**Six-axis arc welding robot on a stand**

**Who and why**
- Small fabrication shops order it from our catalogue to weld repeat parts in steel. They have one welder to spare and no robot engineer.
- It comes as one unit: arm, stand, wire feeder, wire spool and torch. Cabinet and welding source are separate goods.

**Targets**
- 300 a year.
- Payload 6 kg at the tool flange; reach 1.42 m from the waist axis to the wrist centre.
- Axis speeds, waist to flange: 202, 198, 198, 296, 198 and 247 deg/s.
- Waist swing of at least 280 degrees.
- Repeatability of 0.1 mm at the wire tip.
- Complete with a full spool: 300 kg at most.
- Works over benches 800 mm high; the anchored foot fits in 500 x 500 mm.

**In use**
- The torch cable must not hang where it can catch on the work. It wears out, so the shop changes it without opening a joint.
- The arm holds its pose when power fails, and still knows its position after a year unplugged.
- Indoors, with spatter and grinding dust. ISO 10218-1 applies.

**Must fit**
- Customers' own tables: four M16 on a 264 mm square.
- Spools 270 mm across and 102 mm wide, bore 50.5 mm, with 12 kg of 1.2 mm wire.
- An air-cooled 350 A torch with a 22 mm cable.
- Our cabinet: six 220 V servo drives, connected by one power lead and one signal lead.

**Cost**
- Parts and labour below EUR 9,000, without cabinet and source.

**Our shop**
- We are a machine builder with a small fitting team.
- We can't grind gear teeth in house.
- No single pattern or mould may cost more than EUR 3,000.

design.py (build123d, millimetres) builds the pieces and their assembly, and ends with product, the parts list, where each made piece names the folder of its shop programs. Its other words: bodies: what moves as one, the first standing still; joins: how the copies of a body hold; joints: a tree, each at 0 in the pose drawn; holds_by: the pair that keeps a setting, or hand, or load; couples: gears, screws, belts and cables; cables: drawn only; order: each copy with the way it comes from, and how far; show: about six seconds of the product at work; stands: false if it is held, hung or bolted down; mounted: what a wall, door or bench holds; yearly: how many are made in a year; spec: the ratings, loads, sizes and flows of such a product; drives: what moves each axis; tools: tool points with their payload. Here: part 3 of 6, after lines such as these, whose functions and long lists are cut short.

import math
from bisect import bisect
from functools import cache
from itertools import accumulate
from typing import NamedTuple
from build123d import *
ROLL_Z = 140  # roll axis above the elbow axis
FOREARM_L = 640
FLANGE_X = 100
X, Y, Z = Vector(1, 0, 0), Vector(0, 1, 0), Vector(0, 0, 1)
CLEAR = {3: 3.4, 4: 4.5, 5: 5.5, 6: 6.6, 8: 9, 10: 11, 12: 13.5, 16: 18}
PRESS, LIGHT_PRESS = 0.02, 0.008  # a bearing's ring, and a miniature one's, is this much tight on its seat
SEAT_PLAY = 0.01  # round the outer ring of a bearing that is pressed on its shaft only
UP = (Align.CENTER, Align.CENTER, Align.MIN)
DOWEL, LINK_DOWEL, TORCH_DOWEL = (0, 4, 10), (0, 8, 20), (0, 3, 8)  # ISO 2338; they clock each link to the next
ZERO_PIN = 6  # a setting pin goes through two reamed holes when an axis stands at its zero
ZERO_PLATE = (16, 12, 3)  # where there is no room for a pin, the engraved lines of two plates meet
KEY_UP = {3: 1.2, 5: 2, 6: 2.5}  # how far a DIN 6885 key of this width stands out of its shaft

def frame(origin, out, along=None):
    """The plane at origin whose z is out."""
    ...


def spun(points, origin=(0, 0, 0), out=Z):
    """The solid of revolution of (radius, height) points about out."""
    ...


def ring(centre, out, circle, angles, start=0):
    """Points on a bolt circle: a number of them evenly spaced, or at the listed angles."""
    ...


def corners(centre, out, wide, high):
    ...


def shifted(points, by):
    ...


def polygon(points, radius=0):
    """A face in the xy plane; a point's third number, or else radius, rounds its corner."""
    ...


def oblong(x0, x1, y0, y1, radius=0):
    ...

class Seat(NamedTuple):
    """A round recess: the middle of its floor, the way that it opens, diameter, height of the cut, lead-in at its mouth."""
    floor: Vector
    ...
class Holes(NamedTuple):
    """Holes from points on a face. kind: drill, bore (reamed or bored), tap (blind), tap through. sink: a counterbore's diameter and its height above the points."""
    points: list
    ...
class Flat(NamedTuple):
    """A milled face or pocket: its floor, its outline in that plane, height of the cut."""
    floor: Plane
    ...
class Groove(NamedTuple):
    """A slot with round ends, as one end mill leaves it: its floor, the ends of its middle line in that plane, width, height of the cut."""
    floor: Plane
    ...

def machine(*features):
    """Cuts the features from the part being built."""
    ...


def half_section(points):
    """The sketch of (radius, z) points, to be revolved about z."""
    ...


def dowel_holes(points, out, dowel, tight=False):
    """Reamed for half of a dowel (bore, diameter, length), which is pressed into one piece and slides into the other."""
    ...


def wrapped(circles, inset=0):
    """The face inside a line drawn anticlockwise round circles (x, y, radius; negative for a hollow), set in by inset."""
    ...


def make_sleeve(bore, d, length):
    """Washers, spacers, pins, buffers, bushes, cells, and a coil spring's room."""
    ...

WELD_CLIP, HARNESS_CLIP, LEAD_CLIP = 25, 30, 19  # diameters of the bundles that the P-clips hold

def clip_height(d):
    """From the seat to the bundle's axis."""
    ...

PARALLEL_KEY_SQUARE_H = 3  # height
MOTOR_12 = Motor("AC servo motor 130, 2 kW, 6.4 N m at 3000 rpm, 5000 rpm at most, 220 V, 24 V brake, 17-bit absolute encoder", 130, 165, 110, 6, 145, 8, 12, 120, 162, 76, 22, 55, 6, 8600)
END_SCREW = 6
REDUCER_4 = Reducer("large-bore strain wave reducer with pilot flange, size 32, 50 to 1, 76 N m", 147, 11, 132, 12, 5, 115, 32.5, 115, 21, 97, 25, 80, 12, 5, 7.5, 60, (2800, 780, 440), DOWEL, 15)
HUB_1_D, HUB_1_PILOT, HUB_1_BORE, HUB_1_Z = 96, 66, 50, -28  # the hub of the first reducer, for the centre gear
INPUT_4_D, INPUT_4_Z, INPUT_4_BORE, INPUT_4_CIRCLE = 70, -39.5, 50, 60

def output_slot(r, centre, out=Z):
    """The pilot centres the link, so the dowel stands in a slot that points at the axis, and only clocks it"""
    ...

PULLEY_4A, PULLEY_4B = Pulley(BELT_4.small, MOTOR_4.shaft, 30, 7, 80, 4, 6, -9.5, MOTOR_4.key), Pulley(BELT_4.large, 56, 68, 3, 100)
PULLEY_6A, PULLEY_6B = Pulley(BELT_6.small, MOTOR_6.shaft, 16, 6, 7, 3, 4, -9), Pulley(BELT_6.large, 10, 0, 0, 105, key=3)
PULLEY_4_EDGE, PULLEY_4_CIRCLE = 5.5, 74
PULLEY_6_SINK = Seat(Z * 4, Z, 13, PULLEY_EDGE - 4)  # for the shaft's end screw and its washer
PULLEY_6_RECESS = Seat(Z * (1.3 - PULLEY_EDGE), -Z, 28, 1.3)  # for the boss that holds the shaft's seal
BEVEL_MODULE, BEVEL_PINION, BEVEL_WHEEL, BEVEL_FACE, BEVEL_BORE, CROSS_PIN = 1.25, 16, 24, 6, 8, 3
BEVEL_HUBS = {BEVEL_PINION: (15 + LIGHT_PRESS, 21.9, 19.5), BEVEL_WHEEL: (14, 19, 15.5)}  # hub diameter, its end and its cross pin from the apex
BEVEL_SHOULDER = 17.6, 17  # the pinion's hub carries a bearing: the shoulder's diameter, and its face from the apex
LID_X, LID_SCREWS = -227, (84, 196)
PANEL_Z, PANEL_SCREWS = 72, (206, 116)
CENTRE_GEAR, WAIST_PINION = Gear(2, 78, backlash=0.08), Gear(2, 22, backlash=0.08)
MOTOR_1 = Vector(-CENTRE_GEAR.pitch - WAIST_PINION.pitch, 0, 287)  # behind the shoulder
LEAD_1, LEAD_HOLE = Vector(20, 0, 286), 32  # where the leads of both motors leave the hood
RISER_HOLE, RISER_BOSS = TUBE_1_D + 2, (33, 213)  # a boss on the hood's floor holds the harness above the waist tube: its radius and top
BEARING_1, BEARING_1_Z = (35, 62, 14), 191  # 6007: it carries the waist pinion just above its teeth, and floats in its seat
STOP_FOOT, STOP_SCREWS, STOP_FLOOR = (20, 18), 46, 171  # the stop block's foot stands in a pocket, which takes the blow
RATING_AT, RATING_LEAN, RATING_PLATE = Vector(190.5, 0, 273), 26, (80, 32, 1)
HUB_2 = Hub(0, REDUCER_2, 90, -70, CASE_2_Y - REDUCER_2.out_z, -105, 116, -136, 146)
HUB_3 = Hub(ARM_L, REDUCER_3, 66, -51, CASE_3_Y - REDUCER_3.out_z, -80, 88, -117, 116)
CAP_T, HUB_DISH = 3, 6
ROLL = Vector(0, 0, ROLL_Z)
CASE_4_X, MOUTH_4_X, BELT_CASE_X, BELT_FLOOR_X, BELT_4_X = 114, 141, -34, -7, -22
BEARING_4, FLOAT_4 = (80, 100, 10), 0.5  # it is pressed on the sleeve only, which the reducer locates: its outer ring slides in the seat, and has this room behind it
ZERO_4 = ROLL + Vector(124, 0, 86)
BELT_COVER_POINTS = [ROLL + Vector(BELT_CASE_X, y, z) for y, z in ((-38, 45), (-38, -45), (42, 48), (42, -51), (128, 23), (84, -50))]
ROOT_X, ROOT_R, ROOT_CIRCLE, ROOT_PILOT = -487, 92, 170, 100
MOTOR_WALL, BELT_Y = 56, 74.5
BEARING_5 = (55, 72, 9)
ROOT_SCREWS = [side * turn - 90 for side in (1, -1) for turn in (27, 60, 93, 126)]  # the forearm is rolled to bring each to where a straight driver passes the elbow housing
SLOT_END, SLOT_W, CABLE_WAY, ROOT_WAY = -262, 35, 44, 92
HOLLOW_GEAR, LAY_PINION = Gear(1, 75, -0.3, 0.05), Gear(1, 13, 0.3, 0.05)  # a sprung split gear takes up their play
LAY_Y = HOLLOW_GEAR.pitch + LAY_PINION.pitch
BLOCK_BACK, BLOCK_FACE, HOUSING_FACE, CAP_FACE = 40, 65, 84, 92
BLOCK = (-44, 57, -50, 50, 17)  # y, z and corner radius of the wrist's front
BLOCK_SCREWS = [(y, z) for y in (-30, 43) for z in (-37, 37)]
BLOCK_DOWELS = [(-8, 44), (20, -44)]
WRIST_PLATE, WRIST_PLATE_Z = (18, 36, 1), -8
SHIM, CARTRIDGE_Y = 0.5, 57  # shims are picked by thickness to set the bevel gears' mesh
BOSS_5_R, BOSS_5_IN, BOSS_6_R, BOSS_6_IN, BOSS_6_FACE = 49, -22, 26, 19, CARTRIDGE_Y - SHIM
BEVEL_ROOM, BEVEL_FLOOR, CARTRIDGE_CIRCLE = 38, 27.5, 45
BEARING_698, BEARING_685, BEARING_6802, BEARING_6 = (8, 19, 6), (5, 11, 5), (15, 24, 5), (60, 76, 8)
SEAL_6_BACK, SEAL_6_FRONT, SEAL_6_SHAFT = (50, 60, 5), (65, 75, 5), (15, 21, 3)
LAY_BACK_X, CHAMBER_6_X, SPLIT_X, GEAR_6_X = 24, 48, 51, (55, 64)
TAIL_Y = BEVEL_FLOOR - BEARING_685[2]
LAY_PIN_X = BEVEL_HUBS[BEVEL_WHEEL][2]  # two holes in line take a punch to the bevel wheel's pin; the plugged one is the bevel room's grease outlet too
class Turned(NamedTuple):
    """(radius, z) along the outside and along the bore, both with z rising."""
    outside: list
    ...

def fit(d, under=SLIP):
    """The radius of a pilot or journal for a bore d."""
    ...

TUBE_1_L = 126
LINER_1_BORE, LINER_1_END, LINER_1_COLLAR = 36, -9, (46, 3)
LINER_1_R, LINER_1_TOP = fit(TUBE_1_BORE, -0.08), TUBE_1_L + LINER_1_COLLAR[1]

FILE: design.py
WAIST_LINER = Turned([(LINER_1_R - 0.4, LINER_1_END), (LINER_1_R - 0.2, LINER_1_END + 0.5), (LINER_1_R - 0.2, TUBE_1_L - 26), (LINER_1_R, TUBE_1_L - 25),
                      (LINER_1_R, TUBE_1_L), (LINER_1_COLLAR[0] / 2, TUBE_1_L), (LINER_1_COLLAR[0] / 2, LINER_1_TOP)],
                     [(LINER_1_BORE / 2 + 1, LINER_1_END), (LINER_1_BORE / 2, LINER_1_END + 3), (LINER_1_BORE / 2, LINER_1_TOP - 5), (LINER_1_BORE / 2 + 0.8, LINER_1_TOP - 2), (LINER_1_BORE / 2 + 3, LINER_1_TOP)])
# The seven cables of the harness: diameter, and place in the bundle as it rises through the tube
HARNESS = {"waist power": (9, 8.6, 5.8), "waist encoder": (6, 0.2, 1.9), "shoulder power": (9, 0.8, 10.4), "shoulder encoder": (6, -6.7, 9.8), "power trunk": (13, 6.7, -5.1), "signal trunk": (10, -4.2, -9), "feeder": (12, -8.8, 1)}
HARNESS_SPREAD = 1.2  # so much further apart in the bush that grips them
HOOD_LEADS = {"waist power": (8, 0), "waist encoder": (-2, -7), "shoulder power": (-1, 8), "shoulder encoder": (-9, 1)}  # places in the bush on top of the hood
CABLE_GRIP, BUSH_FLANGE, BUSH_GRIP = 0.6, 3, 1  # a bush's holes are so much under their cables, and its body so much over its seat


def make_waist_liner():
    with BuildPart() as liner:
        revolve(WAIST_LINER.sketch(), Axis.Z)
    return liner.part


def cable_bush(seat, length, flange, cables, bore=0):
    """A rubber plug that grips cables (diameter, x, y); z = 0 is the underside of its flange. It is slit to each hole to take its cable"""
    r = (seat + BUSH_GRIP) / 2
    with BuildPart() as bush:
        revolve(half_section([(0, -length), (r - 1, -length), (r, 2 - length), (r, 0), (flange / 2, 0), (flange / 2, BUSH_FLANGE), (0, BUSH_FLANGE)]), Axis.Z)
        if bore:
            Hole((bore - CABLE_GRIP) / 2)
        for d, x, y in cables:
            with Locations((x, y)):
                Hole((d - CABLE_GRIP) / 2)
    return bush.part


def make_harness_bush():
    return cable_bush(RISER_HOLE, 12, RISER_HOLE + 6, [(d, x * HARNESS_SPREAD, y * HARNESS_SPREAD) for d, x, y in HARNESS.values()])


def make_lead_bush():
    return cable_bush(LEAD_HOLE, 12, LEAD_HOLE + 6, [(HARNESS[name][0], *place) for name, place in HOOD_LEADS.items()])


CENTRE_GEAR_W, CENTRE_WEB = 16, 8
CENTRE_BLANK = Turned([(CENTRE_GEAR.tip, 0), (CENTRE_GEAR.tip, CENTRE_GEAR_W)],
                      [(HUB_1_PILOT / 2 + 0.5, 0), (HUB_1_PILOT / 2, 0.5), (HUB_1_PILOT / 2, CENTRE_WEB), (56, CENTRE_WEB), (62, CENTRE_GEAR_W)])
CENTRE_GEAR_HOLES = Holes(ring((0, 0, CENTRE_WEB), Z, 82, 6), Z, CLEAR[6], CENTRE_WEB)


def make_centre_gear():
    with BuildPart() as gear:
        extrude(CENTRE_GEAR.face(), amount=CENTRE_GEAR_W)
        revolve(Turned(CENTRE_BLANK.inside).sketch(), Axis.Z, mode=Mode.SUBTRACT)
        machine(CENTRE_GEAR_HOLES)
    return gear.part


# in its motor's coordinates; the end screw draws its web against the shaft's end
PINION_BACK, PINION_WEB, PINION_TEETH, PINION_BORE, PINION_SINK = 22, 65, (103, 123), MOTOR_12.shaft + 0.02, 11
PINION_JOURNAL, PINION_SHOULDER = fit(BEARING_1[0], -PRESS / 2), MOTOR_1.Z - BEARING_1_Z
PINION_KEYWAY = (MOTOR_12.key + 0.02, MOTOR_12.shaft / 2 + KEY_UP[MOTOR_12.key] + 0.3, MOTOR_12.shaft_l - 1)  # width, reach from the axis, end
PINION_BLANK = Turned([(16.8, PINION_BACK), (17.3, PINION_BACK + 0.5), (17.3, PINION_SHOULDER - BEARING_1[2] - 1), (PINION_JOURNAL, PINION_SHOULDER - BEARING_1[2]), (PINION_JOURNAL, PINION_SHOULDER),
                       (19.3, PINION_SHOULDER), (19.3, PINION_TEETH[0]), (WAIST_PINION.tip, PINION_TEETH[0]), (WAIST_PINION.tip, PINION_TEETH[1])],
                      [(PINION_BORE / 2 + 0.5, PINION_BACK), (PINION_BORE / 2, PINION_BACK + 0.5), (PINION_BORE / 2, MOTOR_12.shaft_l), (CLEAR[END_SCREW] / 2, MOTOR_12.shaft_l),
                       (CLEAR[END_SCREW] / 2, PINION_WEB), (PINION_SINK / 2, PINION_WEB), (PINION_SINK / 2, PINION_TEETH[1])])
PINION_RELIEF = Holes([Vector(17.3, 0, MOTOR_12.shaft_l + 1)], X, 8, 8)  # the keyway's tool runs out in it


def make_waist_pinion():
    width, reach, end = PINION_KEYWAY
    with BuildPart() as pinion:
        with BuildSketch(Plane.XY.offset(PINION_TEETH[0])):
            add(WAIST_PINION.face())
        extrude(amount=PINION_TEETH[1] - PINION_TEETH[0])
        revolve(Turned(PINION_BLANK.outside[:-2]).sketch(), Axis.Z)
        revolve(Turned(PINION_BLANK.inside).sketch(), Axis.Z, mode=Mode.SUBTRACT)
        Box(reach, width, end, align=(Align.MIN, Align.CENTER, Align.MIN), mode=Mode.SUBTRACT)
        machine(PINION_RELIEF)
        add(spun([(0, 0), (PINION_RELIEF.d / 2, 0), (0, -0.3 * PINION_RELIEF.d)], PINION_RELIEF.points[0] - X * PINION_RELIEF.depth, X), mode=Mode.SUBTRACT)  # the drill's point
    return pinion.part


# z = 0 is the floor of its pocket; the tongue carries a buffer on each side
STOP_TONGUE, STOP_END, STOP_ROOT, STOP_BUFFER_Z = 22, 51, 3, 41
WAIST_BUFFER = (20, 12, 6, 10)  # diameter, height, its stud's thread and length
STOP_OUTLINE = wrapped([(0, side * STOP_SCREWS / 2, STOP_FOOT[0] / 2) for side in (-1, 1)])
STOP_BLOCK_HOLES = Holes([Vector(0, side * STOP_SCREWS / 2, STOP_FOOT[1]) for side in (-1, 1)], Z, CLEAR[10], STOP_FOOT[1])
STOP_BUFFER_TAP = Holes([Vector(0, STOP_TONGUE / 2, STOP_BUFFER_Z)], Y, WAIST_BUFFER[2], STOP_TONGUE, "tap through")


def make_stop_block():
    (thick, high), half = STOP_FOOT, STOP_TONGUE / 2
    side = [(half + 4, high - 1, 0), (half + 4, high, 0), (half, high, STOP_ROOT), (half, STOP_END, 0)]
    with BuildPart() as block:
        extrude(STOP_OUTLINE, amount=high, dir=Z)
        with BuildSketch(Plane.YZ):
            add(polygon(side + [(-y, z, r) for y, z, r in side[::-1]]))
        extrude(amount=thick / 2, both=True)
        machine(STOP_BLOCK_HOLES, STOP_BUFFER_TAP)
    return block.part


def make_waist_buffer():
    d, high, stud, length = WAIST_BUFFER
    with BuildPart() as buffer:
        revolve(half_section([(0, -length), (stud / 2, -length), (stud / 2, 0), (d / 2, 0), (d / 2, high - 1.5), (d / 2 - 1.5, high), (0, high)]), Axis.Z)
    return buffer.part


# the roll hub; z = 0 is the reducer's output face
OUTPUT_4_X = CASE_4_X + REDUCER_4.out_z
HUB_4_FACE = FOREARM_L + ROOT_X - OUTPUT_4_X
HUB_4_BACK, HUB_4_BORE, HUB_4_SINK = 4, 54, (9.5, 5.5)  # no head stands out of its back
ROLL_HUB = Turned([(52, -3), (52, HUB_4_BACK), (ROOT_R - 1, HUB_4_BACK), (ROOT_R, HUB_4_BACK + 1), (ROOT_R, HUB_4_FACE), (fit(ROOT_PILOT), HUB_4_FACE), (fit(ROOT_PILOT), HUB_4_FACE + 2.5), (ROOT_PILOT / 2 - 0.5, HUB_4_FACE + 3)],
                  [(REDUCER_4.out_d / 2 + 0.5, -3), (REDUCER_4.out_d / 2, -2.5), (REDUCER_4.out_d / 2, 0), (REDUCER_4.bore / 2 + 2, 0), (REDUCER_4.bore / 2 + 2, 2), (HUB_4_BORE / 2, 2),
                   (HUB_4_BORE / 2, HUB_4_FACE - 3), (HUB_4_BORE / 2 + 3, HUB_4_FACE), (ROOT_WAY / 2, HUB_4_FACE), (ROOT_WAY / 2, HUB_4_FACE + 3)])
ROLL_HUB_HOLES = {
    "reducer screws": Holes(ring((0, 0, 8), Z, REDUCER_4.out_circle, REDUCER_4.out_count), Z, CLEAR[5], 8, sink=(9.5, HUB_4_FACE - 8)),
    "forearm screws": Holes(ring(Z * (HUB_4_BACK + HUB_4_SINK[1]), -Z, ROOT_CIRCLE, ROOT_SCREWS), -Z, CLEAR[5], HUB_4_FACE - HUB_4_BACK - HUB_4_SINK[1], sink=HUB_4_SINK),
    "forearm dowel": dowel_holes(ring(Z * HUB_4_FACE, Z, ROOT_CIRCLE, [-90]), Z, DOWEL, True),
    "zero pin": Holes([Vector(0, ZERO_4.Z - ROLL_Z, HUB_4_FACE)], Z, ZERO_PIN, HUB_4_FACE - HUB_4_BACK, "bore"),
    "reducer dowel": output_slot(REDUCER_4, Vector()),
}


def make_roll_hub():
    with BuildPart() as hub:
        revolve(ROLL_HUB.sketch(), Axis.Z)
        machine(*ROLL_HUB_HOLES.values())
    return hub.part


# Two tubes, one in the other, stand still on the elbow and reach into the forearm. The wrist's leads are clamped between them at both ends, and take the roll in a coil in the forearm's root
TUBE_4 = (48, 1.5, 195)  # diameter, wall, length; it keeps those leads off the roll input
GUIDE_TUBE = (28, 1, 428)  # it keeps the torch cable off those leads and the wrist's motors
WRIST_LEAD_D, LEAD_ANGLES = 7, (-25, 25)  # of the bend and the twist motor, from the left upward
LEAD_CIRCLE = (TUBE_4[0] - 2 * TUBE_4[1] + GUIDE_TUBE[0]) / 2
LEAD_WAYS = ring((0, 0, 0), Z, LEAD_CIRCLE, LEAD_ANGLES)
LEAD_TIE, TIE_Y, TIE_WALL = (4.8, 1.2, 2), 50.7, 7.4  # width, thickness of its strap and of its foot; the wall on which it stands, and its thickness
PEG_ANGLES, PEG_Z = (30, 150), 4.5  # two set screws in the holder, fitted with thread locker, stand in holes of the roll tube
TUBE_4_HOLES = [Holes([way * TUBE_4[0] / 2 + Z * PEG_Z], way, 5.1, TUBE_4[1] + 0.5) for way in ring((0, 0, 0), Z, 2, PEG_ANGLES)]


def make_lead_clamp():
    return cable_bush(TUBE_4[0] - 2 * TUBE_4[1], 16, TUBE_4[0] - 1, [(WRIST_LEAD_D, p.X, p.Y) for p in LEAD_WAYS], GUIDE_TUBE[0])


def make_lead_tie():
    """Drawn round the two leads; z = 0 is the wall, and its split stem points to -z and catches behind the wall."""
    (wide, strap, foot), d = LEAD_TIE, WRIST_LEAD_D
    with BuildPart() as tie:
        revolve(half_section([(0, -TIE_WALL - 3), (2.4, -TIE_WALL - 3), (3.5, -TIE_WALL), (2.9, -TIE_WALL), (2.9, 0), (5, 0), (4, foot), (0, foot)]), Axis.Z)
        Box(2.6, 8, TIE_WALL + 3, align=(Align.CENTER, Align.CENTER, Align.MAX), mode=Mode.SUBTRACT)
        with BuildSketch(Plane.XZ):
            with Locations((0, foot + d / 2)):
                SlotCenterToCenter(d, d + 2 * strap)
                SlotCenterToCenter(d, d - 0.2, mode=Mode.SUBTRACT)
        extrude(amount=wide / 2, both=True)
    return tie.part


def round_tube(d, wall, length):
    return make_sleeve(d - 2 * wall, d, length)


def make_roll_tube():
    with BuildPart() as tube:
        add(round_tube(*TUBE_4))
        machine(*TUBE_4_HOLES)
    return tube.part


def make_guide_tube():
    return round_tube(*GUIDE_TUBE)


# it holds the rear end of the roll tube; z = 0 is the belt case's face
HOLDER_PILOT, HOLDER_SEAT, HOLDER_D, HOLDER_L, HOLDER_BORE = 55, 7, 80, 16, TUBE_4[0] + 0.2
TUBE_HOLDER = Turned([(HOLDER_PILOT / 2 - 0.6, 0), (fit(HOLDER_PILOT, 0.1), 0.5), (fit(HOLDER_PILOT, 0.1), HOLDER_SEAT), (HOLDER_D / 2, HOLDER_SEAT), (HOLDER_D / 2, HOLDER_L - 0.5), (HOLDER_D / 2 - 0.5, HOLDER_L)],
                     [(HOLDER_BORE / 2 + 1, 0), (HOLDER_BORE / 2, 1), (HOLDER_BORE / 2, HOLDER_L)])
HOLDER_HOLES = Holes(ring(Z * (HOLDER_SEAT + 4.5), Z, 66, 3, 30), Z, CLEAR[4], 4.5, sink=(8, HOLDER_L - HOLDER_SEAT - 4.5))
HOLDER_TAPS = [Holes([way * HOLDER_D / 2 + Z * (HOLDER_L - PEG_Z)], way, 5, (HOLDER_D - HOLDER_BORE) / 2 + 0.5, "tap through") for way in ring((0, 0, 0), Z, 2, [180 + a for a in PEG_ANGLES])]


def make_tube_holder():
    with BuildPart() as holder:
        revolve(TUBE_HOLDER.sketch(), Axis.Z)
        machine(HOLDER_HOLES, *HOLDER_TAPS)
    return holder.part


# the forearm turns on the guide tube's front end with it, and a rubber bush lines it up in the cast hole; z = 0 is the face of the fork's end
TUBE_BEARING_D, TUBE_BEARING_L, TUBE_BEARING_LIP, TUBE_BEARING_BORE = 34, 13, 4, GUIDE_TUBE[0] + 0.3
TUBE_BUSH, CABLE_BORE = (TUBE_BEARING_D - 0.5, CABLE_WAY + 1, 10), GUIDE_TUBE[0] - 2 * GUIDE_TUBE[1]
TUBE_BEARING = Turned([(CABLE_WAY / 2 - 3, -TUBE_BEARING_LIP), (CABLE_WAY / 2 - 1, -2), (CABLE_WAY / 2 - 1, 0), (TUBE_BEARING_D / 2, 0), (TUBE_BEARING_D / 2, TUBE_BEARING_L - 1), (TUBE_BEARING_D / 2 - 0.5, TUBE_BEARING_L)],
                      [(CABLE_BORE / 2 + 2, -TUBE_BEARING_LIP), (CABLE_BORE / 2, -2), (CABLE_BORE / 2, -0.5), (TUBE_BEARING_BORE / 2, -0.5), (TUBE_BEARING_BORE / 2, TUBE_BEARING_L - 2), (TUBE_BEARING_BORE / 2 + 1.5, TUBE_BEARING_L)])


def make_tube_bearing():
    with BuildPart() as bearing:
        revolve(TUBE_BEARING.sketch(), Axis.Z)
    return bearing.part


# the sleeve from the roll pulley to the reducer; z = 0 is the reducer's input face
SLEEVE_X = CASE_4_X + INPUT_4_Z
SLEEVE_END, SLEEVE_STEP = BELT_4_X + PULLEY_4_EDGE - SLEEVE_X, BELT_FLOOR_X + BEARING_4[2] - SLEEVE_X
ROLL_SLEEVE = Turned([(BEARING_4[0] / 2 - 0.4, SLEEVE_END), (BEARING_4[0] / 2 - 0.05, SLEEVE_END + 0.5), (BEARING_4[0] / 2 - 0.05, SLEEVE_STEP - BEARING_4[2] - 1), (fit(BEARING_4[0], -PRESS), SLEEVE_STEP - BEARING_4[2]),
                      (fit(BEARING_4[0], -PRESS), SLEEVE_STEP), (42, SLEEVE_STEP), (42, SLEEVE_STEP + 3), (37.5, SLEEVE_STEP + 8), (37.5, 3.5), (37, 4)],
                     [(PULLEY_4B.hub / 2 + 0.4, SLEEVE_END), (PULLEY_4B.hub / 2, SLEEVE_END + 0.4), (PULLEY_4B.hub / 2, -5), (INPUT_4_BORE / 2 + 0.5, -5), (INPUT_4_BORE / 2 + 0.5, 0), (INPUT_4_D / 2, 0),
                      (INPUT_4_D / 2, 3.5), (INPUT_4_D / 2 + 0.5, 4)])
ROLL_SLEEVE_HOLES = Holes(ring((0, 0, 0), Z, INPUT_4_CIRCLE, 6), Z, CLEAR[4], 5)
ROLL_SLEEVE_TAPS = Holes(ring(Z * SLEEVE_END, -Z, PULLEY_4_CIRCLE, 6), -Z, 3, 10, "tap")


def make_roll_sleeve():
    with BuildPart() as sleeve:
        revolve(ROLL_SLEEVE.sketch(), Axis.Z)
        machine(ROLL_SLEEVE_HOLES, ROLL_SLEEVE_TAPS)
    return sleeve.part


# the twist drive
BEARING_6_X = HOUSING_FACE - 2 - BEARING_6[2]
WRIST_BORE, CLAMP_CIRCLE, TOOL_CIRCLE, TOOL_D = 41, 51, 53, SEAL_6_FRONT[0]
HOLLOW_BACK, HOLLOW_TEETH, HOLLOW_LAND = CHAMBER_6_X - SEAL_6_BACK[2] - 0.5 - BEARING_6_X, (GEAR_6_X[0] - BEARING_6_X, GEAR_6_X[1] - BEARING_6_X), SEAL_6_BACK[0] / 2
HOLLOW_BLANK = Turned([(HOLLOW_LAND - 0.4, HOLLOW_BACK), (HOLLOW_LAND, HOLLOW_BACK + 1), (HOLLOW_LAND, HOLLOW_TEETH[0]), (HOLLOW_GEAR.tip, HOLLOW_TEETH[0]), (HOLLOW_GEAR.tip, HOLLOW_TEETH[1]),
                       (32, HOLLOW_TEETH[1]), (32, 0), (fit(45), 0), (fit(45), 2.5), (22, 3)], [(WRIST_BORE / 2 + 0.5, HOLLOW_BACK), (WRIST_BORE / 2, HOLLOW_BACK + 1), (WRIST_BORE / 2, 3)])
HOLLOW_GEAR_HOLES = Holes(ring((0, 0, 0), Z, CLAMP_CIRCLE, 6), Z, 3, 7, "tap")
# Six springs turn the split gear against the hollow gear with 4.3 N m, so that the two bear on opposite flanks of the lay shaft; a pin holds them wound until they are in mesh
SPLIT_T, SPLIT_BORE, SPLIT_Z = 3.9, SEAL_6_BACK[0] + 0.04, SPLIT_X + 0.05 - BEARING_6_X
SPLIT_BLANK = Turned([(HOLLOW_GEAR.tip, 0), (HOLLOW_GEAR.tip, SPLIT_T)], [(SPLIT_BORE / 2 + 0.3, 0), (SPLIT_BORE / 2, 0.3), (SPLIT_BORE / 2, SPLIT_T - 0.3), (SPLIT_BORE / 2 + 0.3, SPLIT_T)])
GEAR_SPRING, GEAR_SPRING_FREE, GEAR_SPRING_R, GEAR_SPRINGS = (2.6, 4, 9.5), 12, 29.5, 6
CIRCLIP, CLIP_GROOVE = (47, 2, 5.1, 6.9, 6.3), (SPLIT_X - 2.15 - BEARING_6_X, SPLIT_X - BEARING_6_X)
SPLIT_PIN = ring((0, 0, 0), Z, 62, [30])[0]
HOLLOW_PIN_HOLE, SPLIT_PIN_HOLE = Holes([SPLIT_PIN + Z * HOLLOW_TEETH[0]], -Z, CROSS_PIN, 5), Holes([SPLIT_PIN + Z * SPLIT_T], Z, CROSS_PIN + 0.5, SPLIT_T)

def spring_pockets(z, out, shift=0):
    """Each takes half of a spring and is as long as the free spring."""
    depth, half = GEAR_SPRING[1] / 2 + 0.1, GEAR_SPRING_FREE / 2
    outline = oblong(GEAR_SPRING_R - depth - 1.5, GEAR_SPRING_R + depth + 1.5, shift - half, shift + half, 1.6)
    return [Flat(frame(Z * z - out * depth, out, along), outline, depth) for along in ring((0, 0, 0), Z, 2, GEAR_SPRINGS)]


HOLLOW_POCKETS, SPLIT_POCKETS = spring_pockets(HOLLOW_TEETH[0], -Z), spring_pockets(SPLIT_T, Z, GEAR_SPRING[2] - GEAR_SPRING_FREE)
LINER_END = FLANGE_X - BEARING_6_X - 1
LINER = Turned([(WRIST_BORE / 2 - 0.6, -34), (fit(WRIST_BORE, 0.2), -33.5), (fit(WRIST_BORE, 0.2), 3), (22.3, 3), (22.3, 4.9), (fit(WRIST_BORE, 0.2), 4.9), (fit(WRIST_BORE, 0.2), LINER_END)],
               [(19.4, -34), (18.5, -32), (18.5, LINER_END - 0.5), (19, LINER_END)])  # the torch cable slides in it; its collar is caught between gear and flange
JOURNAL_Z = BEARING_6_X - FLANGE_X
TOOL_FLANGE = Turned([(BEARING_6[0] / 2 - 0.5, JOURNAL_Z + 0.1), (BEARING_6[0] / 2, JOURNAL_Z + 0.6), (BEARING_6[0] / 2, JOURNAL_Z + BEARING_6[2]), (TOOL_D / 2 - 0.4, JOURNAL_Z + BEARING_6[2]),
                      (TOOL_D / 2, JOURNAL_Z + BEARING_6[2] + 1), (TOOL_D / 2, -1), (TOOL_D / 2 - 0.5, 0)], [(22.5, JOURNAL_Z + 0.1), (22.5, JOURNAL_Z + 5), (WRIST_BORE / 2, JOURNAL_Z + 5), (WRIST_BORE / 2, -0.5), (WRIST_BORE / 2 + 0.5, 0)])
TOOL_DOWEL = ring((0, 0, 0), Z, TOOL_CIRCLE, [15])
TOOL_FLANGE_HOLES = [Holes(ring((0, 0, -16), Z, CLAMP_CIRCLE, 6, 30), Z, CLEAR[3], -16 - JOURNAL_Z, sink=(6, 16)), Holes(ring((0, 0, 0), Z, TOOL_CIRCLE, 6), Z, 4, 9, "tap"), Holes(TOOL_DOWEL, Z, 4, 5, "bore")]
FLANGE_MARK = Groove(frame(Z * -6.5, Z), (-TOOL_D / 2 - 2, 0), (-TOOL_D / 2 - 0.3, 0), 2, 6.5)  # it meets the mark on the cap at the twist's zero
LAY_START, LAY_TEETH, LAY_END, LAY_COLLAR = 8, (SPLIT_X - 1, GEAR_6_X[1] + 0.5), BLOCK_FACE + BEARING_698[2], 5.25
BEVEL_SEAT, JOURNAL_698, JOURNAL_685 = fit(BEVEL_BORE, 0.02), fit(BEARING_698[0], -LIGHT_PRESS), fit(BEARING_685[0], -LIGHT_PRESS)
LAY_BLANK = Turned([(3.6, LAY_START), (BEVEL_SEAT, LAY_START + 0.4), (BEVEL_SEAT, LAY_BACK_X - 1), (JOURNAL_698, LAY_BACK_X - 0.5), (JOURNAL_698, LAY_BACK_X + BEARING_698[2]), (LAY_COLLAR, LAY_BACK_X + BEARING_698[2]),
                    (LAY_COLLAR, LAY_TEETH[0]), (LAY_PINION.tip, LAY_TEETH[0]), (LAY_PINION.tip, LAY_TEETH[1]), (LAY_COLLAR, LAY_TEETH[1]), (LAY_COLLAR, BLOCK_FACE), (JOURNAL_698, BLOCK_FACE),
                    (JOURNAL_698, LAY_END - 0.4), (3.6, LAY_END)])
PINION_RACE_Y, TWIST_END = LAY_Y + BEVEL_SHOULDER[1], BELT_Y + PULLEY_6_SINK.floor.Z - 0.2  # the end screw clamps the pulley against the shaft's collar
TWIST_STEP, PULLEY_STEP, TWIST_LAND = PINION_RACE_Y + BEARING_6802[2], BELT_Y + PULLEY_6_RECESS.floor.Z, fit(SEAL_6_SHAFT[0], 0.02)  # the seal runs on the collar, and the pinion's bearing slips over it
TWIST_SHAFT = Turned([(2.2, TAIL_Y), (JOURNAL_685, TAIL_Y + 0.3), (JOURNAL_685, BEVEL_FLOOR), (3.7, BEVEL_FLOOR), (BEVEL_SEAT, BEVEL_FLOOR + 0.3), (BEVEL_SEAT, TWIST_STEP), (TWIST_LAND, TWIST_STEP),
                      (TWIST_LAND, PULLEY_STEP - 0.8), (TWIST_LAND - 0.4, PULLEY_STEP), (PULLEY_6B.bore / 2, PULLEY_STEP), (PULLEY_6B.bore / 2, TWIST_END - 0.3), (PULLEY_6B.bore / 2 - 0.3, TWIST_END)])
TWIST_KEYWAY = Groove(frame(X * (PULLEY_6B.bore / 2 + KEY_UP[PULLEY_6B.key] - PARALLEL_KEY_SQUARE_H), X, Z), (PULLEY_STEP + 2, 0), (TWIST_END + 2, 0), PULLEY_6B.key, 2)
TWIST_TAP = Holes([Z * TWIST_END], Z, 4, 8, "tap")
LAY_PIN, TWIST_PIN = (Holes([way * 4.2 + Z * z], way, CROSS_PIN, 8.4) for way, z in ((X, LAY_PIN_X), (Y, LAY_Y + BEVEL_HUBS[BEVEL_PINION][2])))
CARTRIDGE_COLLAR, CARTRIDGE_SEAT, JOURNAL_5, SEAT_6802 = 1.5, TWIST_STEP - CARTRIDGE_Y, fit(BEARING_5[0], -0.022), fit(BEARING_6802[1], -SEAT_PLAY)  # the journal is ground to m5
CARTRIDGE_L, CARTRIDGE_PILOT = CARTRIDGE_COLLAR + BEARING_5[2], 5  # with the thickest shim, 1 mm, 3 mm of the pilot still bear
SEAL_BOSS_R, SEAL_BOSS_Z = PULLEY_6_RECESS.d / 2 - 1, CARTRIDGE_SEAT + SEAL_6_SHAFT[2] + 0.3  # the seal is pressed in flush with it
CARTRIDGE = Turned([(BEVEL_ROOM / 2 - 0.5, -CARTRIDGE_PILOT), (fit(BEVEL_ROOM), 0.5 - CARTRIDGE_PILOT), (fit(BEVEL_ROOM), 0), (30, 0), (30, CARTRIDGE_COLLAR), (JOURNAL_5, CARTRIDGE_COLLAR), (JOURNAL_5, CARTRIDGE_L - 0.5),
                    (BEARING_5[0] / 2 - 0.4, CARTRIDGE_L), (SEAL_BOSS_R, CARTRIDGE_L), (SEAL_BOSS_R, SEAL_BOSS_Z)],
                   [(17, -CARTRIDGE_PILOT), (17, 3.5), (SEAT_6802 + 0.4, 3.5), (SEAT_6802, 3.9), (SEAT_6802, CARTRIDGE_SEAT), (SEAL_6_SHAFT[1] / 2, CARTRIDGE_SEAT), (SEAL_6_SHAFT[1] / 2, SEAL_BOSS_Z - 0.3),
                    (SEAL_6_SHAFT[1] / 2 + 0.3, SEAL_BOSS_Z)])
CARTRIDGE_HOLES = Holes(ring((0, 0, 7), Z, CARTRIDGE_CIRCLE, 4, 45), Z, CLEAR[3], 7, sink=(6, CARTRIDGE_L - 7))


def make_hollow_gear():
    with BuildPart() as gear:
        revolve(Turned(HOLLOW_BLANK.outside[:3] + HOLLOW_BLANK.outside[5:], HOLLOW_BLANK.inside).sketch(), Axis.Z)
        with BuildSketch(Plane.XY.offset(HOLLOW_TEETH[0])):
            add(HOLLOW_GEAR.face())
            Circle(WRIST_BORE / 2 + 1, mode=Mode.SUBTRACT)
        extrude(amount=HOLLOW_TEETH[1] - HOLLOW_TEETH[0])
        with Locations((0, 0, CLIP_GROOVE[0])):
            add(make_sleeve(CIRCLIP[0], 2 * HOLLOW_LAND + 1, CLIP_GROOVE[1] - CLIP_GROOVE[0]), mode=Mode.SUBTRACT)
        machine(HOLLOW_GEAR_HOLES, HOLLOW_PIN_HOLE, *HOLLOW_POCKETS)
    return gear.part


def make_split_gear():
    with BuildPart() as gear:
        extrude(HOLLOW_GEAR.face(), amount=SPLIT_T)
        revolve(Turned(SPLIT_BLANK.inside).sketch(), Axis.Z, mode=Mode.SUBTRACT)
        machine(SPLIT_PIN_HOLE, *SPLIT_POCKETS)
    return gear.part


def make_gear_spring():
    return make_sleeve(*GEAR_SPRING)


def make_cable_liner():
    with BuildPart() as liner:
        revolve(LINER.sketch(), Axis.Z)
    return liner.part


def make_tool_flange():
    with BuildPart() as flange:
        revolve(TOOL_FLANGE.sketch(), Axis.Z)
        machine(*TOOL_FLANGE_HOLES, FLANGE_MARK)
    return flange.part


def make_lay_shaft():
    with BuildPart() as shaft:
        revolve(Turned(LAY_BLANK.outside[:7] + LAY_BLANK.outside[9:]).sketch(), Axis.Z)
        with BuildSketch(Plane.XY.offset(LAY_TEETH[0])):
            add(LAY_PINION.face())
        extrude(amount=LAY_TEETH[1] - LAY_TEETH[0])
        machine(LAY_PIN)
    return shaft.part


def make_twist_shaft():
    with BuildPart() as shaft:
        revolve(TWIST_SHAFT.sketch(), Axis.Z)
        machine(TWIST_KEYWAY, TWIST_PIN, TWIST_TAP)
    return shaft.part


def make_cartridge():
    with BuildPart() as cartridge:
        revolve(CARTRIDGE.sketch(), Axis.Z)
        machine(CARTRIDGE_HOLES)
    return cartridge.part


def make_cartridge_shim():
    with BuildPart() as shim:
        with BuildSketch():
            Circle(BOSS_6_R)
            Circle(BEVEL_ROOM / 2 + 0.1, mode=Mode.SUBTRACT)
            with PolarLocations(CARTRIDGE_CIRCLE / 2, 4, 45):
                Circle(CLEAR[3] / 2, mode=Mode.SUBTRACT)
        extrude(amount=SHIM)
    return shim.part


# the two front plates of the wrist; x and y are the wrist's y and z, z = 0 is the back of each
HOUSING_T, WRIST_CAP_T = HOUSING_FACE - BLOCK_FACE, CAP_FACE - HOUSING_FACE
HOUSING_CUTS = {
    "bearing seat": Seat(Z * (BEARING_6_X - BLOCK_FACE), Z, BEARING_6[1], HOUSING_FACE - BEARING_6_X, 0.5),
    "gear way": Seat(Z * -1, Z, 66, BEARING_6_X - BLOCK_FACE + 1),
    "inner ring relief": Seat(Z * (BEARING_6_X - BLOCK_FACE - 1), Z, 71, 1),
    "screws": Holes([Vector(y, z, HOUSING_T) for y, z in BLOCK_SCREWS], Z, CLEAR[4], HOUSING_T),
    "lay bearing seat": Seat(Vector(LAY_Y, 0, BEARING_698[2] + SHIM), -Z, BEARING_698[1] + SEAT_PLAY, BEARING_698[2] + SHIM, 0.3),
    "dowels": Holes([Vector(y, z, 0) for y, z in BLOCK_DOWELS], -Z, 4.02, 6, "bore"),
}
WRIST_CAP_CUTS = {
    "seal seat": Seat(Z * (WRIST_CAP_T - SEAL_6_FRONT[2] - 1), Z, SEAL_6_FRONT[1], SEAL_6_FRONT[2] + 1, 0.5),
    "flange way": Seat(Z * -3, Z, 71, WRIST_CAP_T),
    "screws": Holes([Vector(y, z, WRIST_CAP_T - 4.5) for y, z in BLOCK_SCREWS], Z, CLEAR[4], WRIST_CAP_T - 4.5, sink=(8, 4.5)),
    "zero mark": Groove(frame(Z * (WRIST_CAP_T - 0.5), Z), (0, 40), (0, 45), 2, 0.5),
}
CAP_GAP = 0.1  # the cap bears on the bearing's outer ring, not on the housing
CAP_SPIGOT, CAP_BEVEL = (BEARING_6[1] - 0.06, 2 + CAP_GAP), 3


def make_bearing_housing():
    with BuildPart() as housing:
        extrude(oblong(*BLOCK), amount=HOUSING_T)
        machine(*HOUSING_CUTS.values())
    return housing.part


def make_wrist_cap():
    with BuildPart() as cap:
        extrude(oblong(*BLOCK), amount=WRIST_CAP_T)
        chamfer(cap.faces().sort_by(Axis.Z)[-1].edges(), CAP_BEVEL)
        with BuildSketch():
            Circle(CAP_SPIGOT[0] / 2)
        extrude(amount=-CAP_SPIGOT[1])
        machine(*WRIST_CAP_CUTS.values())
    return cap.part


# ---------------------------------------------------------------- torch; z = 0 is the tool flange
MOUNT_L, INSULATOR_L, HOSE_BORE, SENSOR_CIRCLE, INSULATOR_PILOT = 40, 10, 34, 44, 37
SENSOR_Z, SENSOR_L, SENSOR_SEAT, NECK_IN = MOUNT_L + INSULATOR_L, 122, 8, 24
NECK_D, NECK_R, NECK_ANGLE, NECK_FIRST, NECK_LAST = 16, 50, 36, 34, 124
NECK_SLEEVE_D, CONDUCTOR, NECK_COLLARS, NECK_KEY, NECK_RING_Z = 14, (12, 6.5), (27, 30), 3, 6
NUT_THREAD = (24, 1.5)
TORCH_MOUNT = Turned([(34.5, -3), (35, -2.5), (35, 22), (26, 37), (26, MOUNT_L)],
                     [(TOOL_D / 2 + 0.52, -3), (TOOL_D / 2 + 0.02, -2.5), (TOOL_D / 2 + 0.02, 0), (WRIST_BORE / 2, 0), (WRIST_BORE / 2, 25), (HOSE_BORE / 2, 28.5), (HOSE_BORE / 2, MOUNT_L - 2.5), (INSULATOR_PILOT / 2, MOUNT_L - 2.5),
                      (INSULATOR_PILOT / 2, MOUNT_L - 0.3), (INSULATOR_PILOT / 2 + 0.3, MOUNT_L)])
REAR_DOWEL, FRONT_DOWEL = ring((0, 0, 0), Z, SENSOR_CIRCLE, [210]), ring((0, 0, 0), Z, SENSOR_CIRCLE, [90])  # one in each face of the insulator
TORCH_MOUNT_HOLES = [Holes(ring((0, 0, 18), Z, TOOL_CIRCLE, 6), Z, CLEAR[4], 18, sink=(7.6, MOUNT_L - 18)), Holes(ring((0, 0, MOUNT_L), Z, SENSOR_CIRCLE, 3, 30), Z, 4, 9, "tap"),
                     dowel_holes(shifted(REAR_DOWEL, Z * MOUNT_L), Z, TORCH_DOWEL), Holes(TOOL_DOWEL, -Z, 4.02, 6, "bore")]
INSULATOR = Turned([(INSULATOR_PILOT / 2 - 0.3, -2), (fit(INSULATOR_PILOT, 0.05), -1.7), (fit(INSULATOR_PILOT, 0.05), 0), (26, 0), (26, INSULATOR_L)],
                   [(HOSE_BORE / 2, -2), (HOSE_BORE / 2, INSULATOR_L - 0.4), (HOSE_BORE / 2 + 0.4, INSULATOR_L)])
INSULATOR_HOLES = [Holes(ring((0, 0, INSULATOR_L), Z, SENSOR_CIRCLE, 3, 30), Z, CLEAR[4], INSULATOR_L), dowel_holes(REAR_DOWEL, -Z, TORCH_DOWEL, True), dowel_holes(shifted(FRONT_DOWEL, Z * INSULATOR_L), Z, TORCH_DOWEL, True)]
# The collision mount's housing carries no current: a laminate sleeve parts it from the power block, and the insulator shrouds the swivel's head. So its three screws bear on metal;
# at 3 N m they press the insulator's faces with 10 MPa
SENSOR_HOLES = Holes(ring(Z * SENSOR_SEAT, Z, SENSOR_CIRCLE, 3, 30), Z, CLEAR[4], SENSOR_SEAT)
POWER_BLOCK_R, MOUNT_SLEEVE_R, MOUNT_NOSE_Z, MOUNT_PILOT_L = NUT_THREAD[0] / 2, 14, 109, 2
DIFFUSER_IN, DIFFUSER_L, TIP_L, TIP_THREAD, STICK_OUT = 12, 48, 22, 6, 15
BUSH_THREAD, BUSH_Z = 12, (3, 27)  # the nozzle screws on with its bush, whose skirt covers the diffuser's collar
DIFFUSER = Turned([(3.5, -DIFFUSER_IN), (4, 0.5 - DIFFUSER_IN), (4, 0), (7, 0), (7, BUSH_Z[0]), (BUSH_THREAD / 2, BUSH_Z[0]), (BUSH_THREAD / 2, BUSH_Z[1]), (4.9, BUSH_Z[1] + 1), (4.9, DIFFUSER_L - 1), (4.4, DIFFUSER_L)],
                  [(2.5, -DIFFUSER_IN), (2.5, DIFFUSER_L)])
DIFFUSER_THREAD = Holes([Z * DIFFUSER_L], Z, 6, 9, "tap through")  # takes a contact tip M6 x 28
GAS_HOLES = [Holes([across * 4.9 + Z * z], across, 2, 9.8) for across, z in ((X, 32), (Y, 35))]
NOZZLE_BUSH = Turned([(11, -4), (11, 6), (9.5, 6), (9.5, BUSH_Z[1])], [(7.1, -4), (7.1, BUSH_Z[0]), (BUSH_THREAD / 2, BUSH_Z[0]), (BUSH_THREAD / 2, BUSH_Z[1])])
NOZZLE = Turned([(11, 6), (11, 48), (9, DIFFUSER_L + TIP_L)], [(9.5, 6), (9.5, 46), (8, 60), (8, DIFFUSER_L + TIP_L)])
NECK_START = SENSOR_Z + SENSOR_L - NECK_IN
NECK_END = Pos(NECK_R, 0, NECK_FIRST) * Rot(0, NECK_ANGLE, 0) * Pos(-NECK_R, 0, NECK_LAST)


def make_torch_mount():
    with BuildPart() as mount:
        revolve(TORCH_MOUNT.sketch(), Axis.Z)
        machine(*TORCH_MOUNT_HOLES)
    return mount.part


def make_insulator():
    with BuildPart() as insulator:
        revolve(INSULATOR.sketch(), Axis.Z)
        machine(*INSULATOR_HOLES)
    return insulator.part


def swivel_spindle(play=0):
    return [(8 + play, -MOUNT_PILOT_L), (8 + play, 8 - play), (10 + play, 8 - play), (10 + play, 14 + play), (8 + play, 14 + play), (8 + play, 24 + play), (3, 24 + play)]


def make_cable_swivel():
    """The torch cable ends in it, and stays still while the torch turns round it."""
    with BuildPart() as swivel:
        revolve(half_section([(3, -10), (15, -10), (15, -MOUNT_PILOT_L - 0.1), (8, -MOUNT_PILOT_L - 0.1), *swivel_spindle()[1:]]), Axis.Z)
    return swivel.part


def make_power_block():
    """It takes current, gas and wire from the swivel to the neck's keyed socket."""
    r, socket = POWER_BLOCK_R, NECK_D / 2 + 0.02
    with BuildPart() as block:
        revolve(half_section([(r, -MOUNT_PILOT_L), (r, SENSOR_L - 1), (r - 1, SENSOR_L), (socket + 0.5, SENSOR_L), (socket, SENSOR_L - 1.5), (socket, SENSOR_L - NECK_IN), (3, SENSOR_L - NECK_IN), *swivel_spindle(0.05)[::-1]]), Axis.Z)
        with Locations((0, 0, SENSOR_L)):
            Box(NECK_KEY + 0.04, socket + 1.7, 8, align=(Align.CENTER, Align.MIN, Align.MAX), mode=Mode.SUBTRACT)
    return block.part


def make_mount_sleeve():
    """Its collar is the mount's pilot."""
    pilot = HOSE_BORE / 2 - 0.05
    with BuildPart() as sleeve:
        revolve(half_section([(POWER_BLOCK_R, -MOUNT_PILOT_L), (pilot, -MOUNT_PILOT_L), (pilot, 0), (MOUNT_SLEEVE_R, 0), (MOUNT_SLEEVE_R, MOUNT_NOSE_Z), (POWER_BLOCK_R, MOUNT_NOSE_Z)]), Axis.Z)
    return sleeve.part


def make_collision_mount():
    """The housing, with the sprung joint and its switch."""
    coils = [p for z in (84, 91, 98) for p in ((19, z), (21, z + 1), (21, z + 4), (19, z + 5))]
    with BuildPart() as mount:
        revolve(half_section([(0, 0), (26, 0), (26, 28), (24, 30), (18, 30), (18, 41), (23, 42), (23, 80), (19, 83), *coils, (19, 105), (MOUNT_SLEEVE_R + 1, MOUNT_NOSE_Z - 1), (0, MOUNT_NOSE_Z - 1)]), Axis.Z)
        with Locations((-17, -4, 66)):  # the switch's housing
            Box(20, 22, 44)
        with Locations((0, 22, 15)):  # the contact's housing
            Box(22, 14, 24)
        Hole(MOUNT_SLEEVE_R)
        reliefs = [Groove(frame(Z * p.Z, Z), (p.X, p.Y), (2 * p.X, 2 * p.Y), 7.8, 100) for p in SENSOR_HOLES.points]
        machine(SENSOR_HOLES, *reliefs, dowel_holes(FRONT_DOWEL, -Z, TORCH_DOWEL))
    return mount.part


def neck_tube(d, bore, start, short=0):
    """One of the neck's three layers, which are bent together."""
    with BuildPart() as tube:
        with BuildSketch(Plane.XY.offset(start)):
            Circle(d / 2)
            Circle(bore / 2, mode=Mode.SUBTRACT)
        extrude(amount=NECK_FIRST - start)
        revolve(tube.faces().sort_by(Axis.Z)[-1], Axis((NECK_R, 0, NECK_FIRST), Y), NECK_ANGLE)
        extrude(tube.faces().filter_by(GeomType.PLANE).sort_by(Axis.Z)[-1], amount=NECK_LAST - short)
    return tube.part


def make_neck():
    """The jacket: it touches nothing that is live."""
    return neck_tube(NECK_D, NECK_SLEEVE_D, NECK_FIRST - 1, 5)


def make_neck_sleeve():
    (low, high), bore = NECK_COLLARS, CONDUCTOR[0] / 2
    with BuildPart() as sleeve:
        add(neck_tube(NECK_SLEEVE_D, CONDUCTOR[0], high))
        revolve(half_section([(bore, low), (11, low), (11, high), (NECK_D / 2, high), (NECK_D / 2, NECK_FIRST - 1), (bore, NECK_FIRST - 1)]), Axis.Z)
    return sleeve.part


def make_neck_conductor():
    plug, bore = fit(NECK_D, 0.02), CONDUCTOR[1] / 2
    groove = [(plug, NECK_RING_Z - 1.05), (plug - 1.2, NECK_RING_Z - 1.05), (plug - 1.2, NECK_RING_Z + 1.05), (plug, NECK_RING_Z + 1.05)]
    with BuildPart() as conductor:
        add(neck_tube(*CONDUCTOR, NECK_COLLARS[0]))
        revolve(half_section([(bore, 0.2), (plug - 0.5, 0.2), (plug, 1), *groove, (plug, NECK_IN), (11, NECK_IN), (11, NECK_COLLARS[0]), (bore, NECK_COLLARS[0])]), Axis.Z)
        with Locations((0, plug - 1, NECK_IN)):
            Box(NECK_KEY, 2.5, 7, align=(Align.CENTER, Align.MIN, Align.MAX))
        add(NECK_END * Pos(0, 0, -DIFFUSER_IN - 2) * make_sleeve(0, 8, DIFFUSER_IN + 2), mode=Mode.SUBTRACT)
    return conductor.part


def make_neck_nut():
    r, top = NUT_THREAD[0] / 2, NECK_FIRST - 1
    with BuildPart() as nut:
        revolve(half_section([(r, NECK_IN - 11), (15, NECK_IN - 11), (15, top - 3), (12, top), (NECK_D / 2 + 0.2, top), (NECK_D / 2 + 0.2, NECK_COLLARS[1]), (r, NECK_COLLARS[1])]), Axis.Z)
    return nut.part


def make_diffuser():
    with BuildPart() as diffuser:
        revolve(DIFFUSER.sketch(), Axis.Z)
        machine(DIFFUSER_THREAD, *GAS_HOLES)
    return diffuser.part


def make_nozzle_bush():
    with BuildPart() as bush:
        revolve(NOZZLE_BUSH.sketch(), Axis.Z)
    return bush.part


def make_nozzle():
    with BuildPart() as nozzle:
        revolve(NOZZLE.sketch(), Axis.Z)
    return nozzle.part


def make_contact_tip():
    with BuildPart() as tip:
        revolve(half_section([(0.65, -TIP_THREAD), (3, -TIP_THREAD), (3, 0), (4, 0), (4, TIP_L - 8), (2.5, TIP_L), (0.65, TIP_L)]), Axis.Z)
    return tip.part


# ---------------------------------------------------------------- sheet pieces; z = 0 is the face that seats
SHEET, PLATE_T = 3, 5
SOCKET_Y = 42
POWER_SOCKET, SIGNAL_SOCKET = (-SOCKET_Y, (35, 86), (32, 103)), (SOCKET_Y, (35, 65), (32, 83))  # place, cut-out and screws of heavy-duty housings 16 B and 10 B: neither takes the other's plug
PANEL_TAPS = Holes([p for y, _, screws in (POWER_SOCKET, SIGNAL_SOCKET) for p in corners((y, 0, PLATE_T), Z, *screws)], Z, 4, PLATE_T, "tap through")
PANEL_EARTH, LID_EARTH = (Holes([p], -Z, 6, PLATE_T, "tap through") for p in (Vector(0, 10, 0), Vector(-18, -1, 0)))
BOARD, BOARD_SCREWS, BOARD_Y, BOARD_LIFT = (62, 70, 1.6), (52, 60), -44, 8
CELL_PLUGS, ENCODER_PLUG = [(17, -27), (4, -27)], (0, 22)  # on the board
CELL, CELL_Y, CELL_PITCH, CELL_SLOT, CELL_CLAMP_Z = (14.5, 50.5), 44, 30, 12, 13
CELL_Z, CELL_PAD = CELL_CLAMP_Z - math.sqrt(CELL[0] ** 2 - CELL_SLOT ** 2) / 2, (44, 12, 2.5)  # the clamp stands on spacers; the cell squeezes its pad by a third
CELL_CLAMP_SCREWS = [Vector(0, CELL_Y + y, 0) for y in (-CELL_PITCH, 0, CELL_PITCH)]
LID_TAPS = [Holes(corners((0, BOARD_Y, 0), -Z, *BOARD_SCREWS), -Z, 3, PLATE_T, "tap through"), Holes(CELL_CLAMP_SCREWS, -Z, 4, PLATE_T, "tap through")]


def make_connector_panel():
    with BuildPart() as panel:
        with BuildSketch():
            RectangleRounded(PANEL_SCREWS[0] + 16, PANEL_SCREWS[1] + 18, 6)
            with GridLocations(*PANEL_SCREWS, 2, 2):
                Circle(CLEAR[5] / 2, mode=Mode.SUBTRACT)
            for y, cut, _ in (POWER_SOCKET, SIGNAL_SOCKET):
                with Locations((y, 0)):
                    RectangleRounded(*cut, 2, mode=Mode.SUBTRACT)
        extrude(amount=PLATE_T)
        machine(PANEL_TAPS, PANEL_EARTH)
    return panel.part


def make_box_lid():
    with BuildPart() as lid:
        with BuildSketch():
            RectangleRounded(LID_SCREWS[0] + 16, LID_SCREWS[1] + 18, 6)
            with GridLocations(*LID_SCREWS, 2, 2):
                Circle(CLEAR[5] / 2, mode=Mode.SUBTRACT)
        extrude(amount=PLATE_T)
        machine(*LID_TAPS, LID_EARTH)
    return lid.part


def make_cell_clamp():
    with BuildPart() as clamp:
        with BuildSketch():
            RectangleRounded(CELL[1] + 12, 2 * CELL_PITCH + 14, 4)
            with GridLocations(0, CELL_PITCH, 1, 2):
                Rectangle(CELL[1] + 0.5, CELL_SLOT, mode=Mode.SUBTRACT)
            with GridLocations(0, CELL_PITCH, 1, 3):
                Circle(CLEAR[4] / 2, mode=Mode.SUBTRACT)
        extrude(amount=SHEET)
    return clamp.part


def make_cell_pad():
    with BuildPart() as pad:
        Box(*CELL_PAD, align=UP)
    return pad.part


def make_battery_board():
    with BuildPart() as board:
        with BuildSketch():
            Rectangle(*BOARD[:2])
            with GridLocations(*BOARD_SCREWS, 2, 2):
                Circle(1.6, mode=Mode.SUBTRACT)
        extrude(amount=BOARD[2])
    return board.part


def socket_housing(size, pins, *fields):
    """pins: its insert is the male one. fields: the middle, rows, row pitch, columns and diameter of each group of poles."""
    _, cut, screws = size
    with BuildPart() as socket:
        with BuildSketch():
            RectangleRounded(43, screws[1] + 10, 4)
            with GridLocations(*screws, 2, 2):
                Circle(CLEAR[4] / 2, mode=Mode.SUBTRACT)
        extrude(amount=5)
        with BuildSketch():
            RectangleRounded(43, screws[1] - 10, 6)
        extrude(amount=29)
        with BuildSketch(Plane.XY.offset(12)):  # the two latches
            with GridLocations(0, screws[1] - 29, 1, 2):
                RectangleRounded(54, 16, 2)
        extrude(amount=22)
        with BuildSketch(Plane.XY.offset(20)):
            RectangleRounded(35, cut[1] - 2, 3)
        extrude(amount=20, mode=Mode.SUBTRACT)
        with BuildSketch(Plane.XY.offset(-18)):  # the insert
            RectangleRounded(cut[0] - 3, cut[1] - 8, 3)
        extrude(amount=46)
        if pins:
            with BuildSketch(Plane.XY.offset(28)):  # the shroud round them
                RectangleRounded(cut[0] - 6, cut[1] - 11, 1.5)
            extrude(amount=-10, mode=Mode.SUBTRACT)
        with BuildSketch(Plane.XY.offset(18)):
            for y, rows, pitch, columns, d in fields:
                with Locations((0, y)):
                    with GridLocations(28 / columns, pitch, columns, rows):
                        Circle(d / 2)
        extrude(amount=9 if pins else 10, mode=Mode.ADD if pins else Mode.SUBTRACT)
    return socket.part


def make_socket():
    """The robot is the load, so it has the pins; the cabinet's lead, which may be live, ends in the finger-proof half."""
    return socket_housing(POWER_SOCKET, True, (26, 2, 11, 3, 4), (-12, 7, 7, 4, 2.5))


def make_signal_socket():
    return socket_housing(SIGNAL_SOCKET, False, (0, 7, 7, 6, 1.6))


def make_zero_plate():
    with BuildPart() as plate:
        Box(*ZERO_PLATE, align=UP)
        with Locations((0, 0, ZERO_PLATE[2] - 0.3)):  # the engraved line
            Box(0.2, ZERO_PLATE[1], 0.3, align=UP, mode=Mode.SUBTRACT)
    return plate.part


def name_plate(long, wide, thick):
    with BuildPart() as plate:
        with BuildSketch():
            RectangleRounded(long, wide, 2)
        extrude(amount=thick)
    return plate.part


def make_rating_plate():
    return name_plate(*RATING_PLATE)


def make_wrist_plate():
    return name_plate(*WRIST_PLATE)


def hub_cap(h):
    with BuildPart() as cap:
        with BuildSketch():
            Circle(h.cap / 2)
            with PolarLocations(h.cap / 2 - 7, 4, 45):
                Circle(CLEAR[4] / 2, mode=Mode.SUBTRACT)
        extrude(amount=CAP_T)
    return cap.part


def make_shoulder_cap():
    return hub_cap(HUB_2)


def make_elbow_cap():
    return hub_cap(HUB_3)


BELT_CASE_FACE = frame(ROLL + X * BELT_CASE_X, -X)  # its x is the elbow's y, its y points down
BELT_COVER_HOLES = [tuple(BELT_CASE_FACE.to_local_coords(p))[:2] for p in BELT_COVER_POINTS]
BRACKET_T, BRACKET_R, SHELF_DROP, SHELF_L, SHELF_W = 4, 4, 66, 198, 90
FEEDER_X, FEEDER_SCREWS = -165, (96, 44)
SHELF_Z = ROLL_Z - SHELF_DROP + BRACKET_T
SHELF_MIDDLE = BELT_CASE_X - SHEET - FEEDER_X
SHELF_HOLES = Holes(corners((0, SHELF_DROP, SHELF_MIDDLE), Y, *FEEDER_SCREWS[::-1]), Y, CLEAR[5], BRACKET_T)
CLIP_AT, CLIP_Z = Vector(-92, 2, BRACKET_T), clip_height(WELD_CLIP)  # a clip holds the welding leads behind the arm's sweep
BRACKET_LEG = [(-SHELF_W / 2 - 1, SHELF_DROP - BRACKET_T - BRACKET_R), (-SHELF_W / 2 - 1, 29, 4), (CLIP_AT.X - 10, 29, 6), (CLIP_AT.X - 10, -8, 6), (-SHELF_W / 2 - 1, -8, 4), (-SHELF_W / 2 - 1, -54, 8), (50, -56, 8),
               (56, -30, 4), (66, -30, 3), (66, -43, 3), (137, -43, 4), (137, 57, 8), (SHELF_W / 2, 57), (SHELF_W / 2, SHELF_DROP - BRACKET_T - BRACKET_R)]
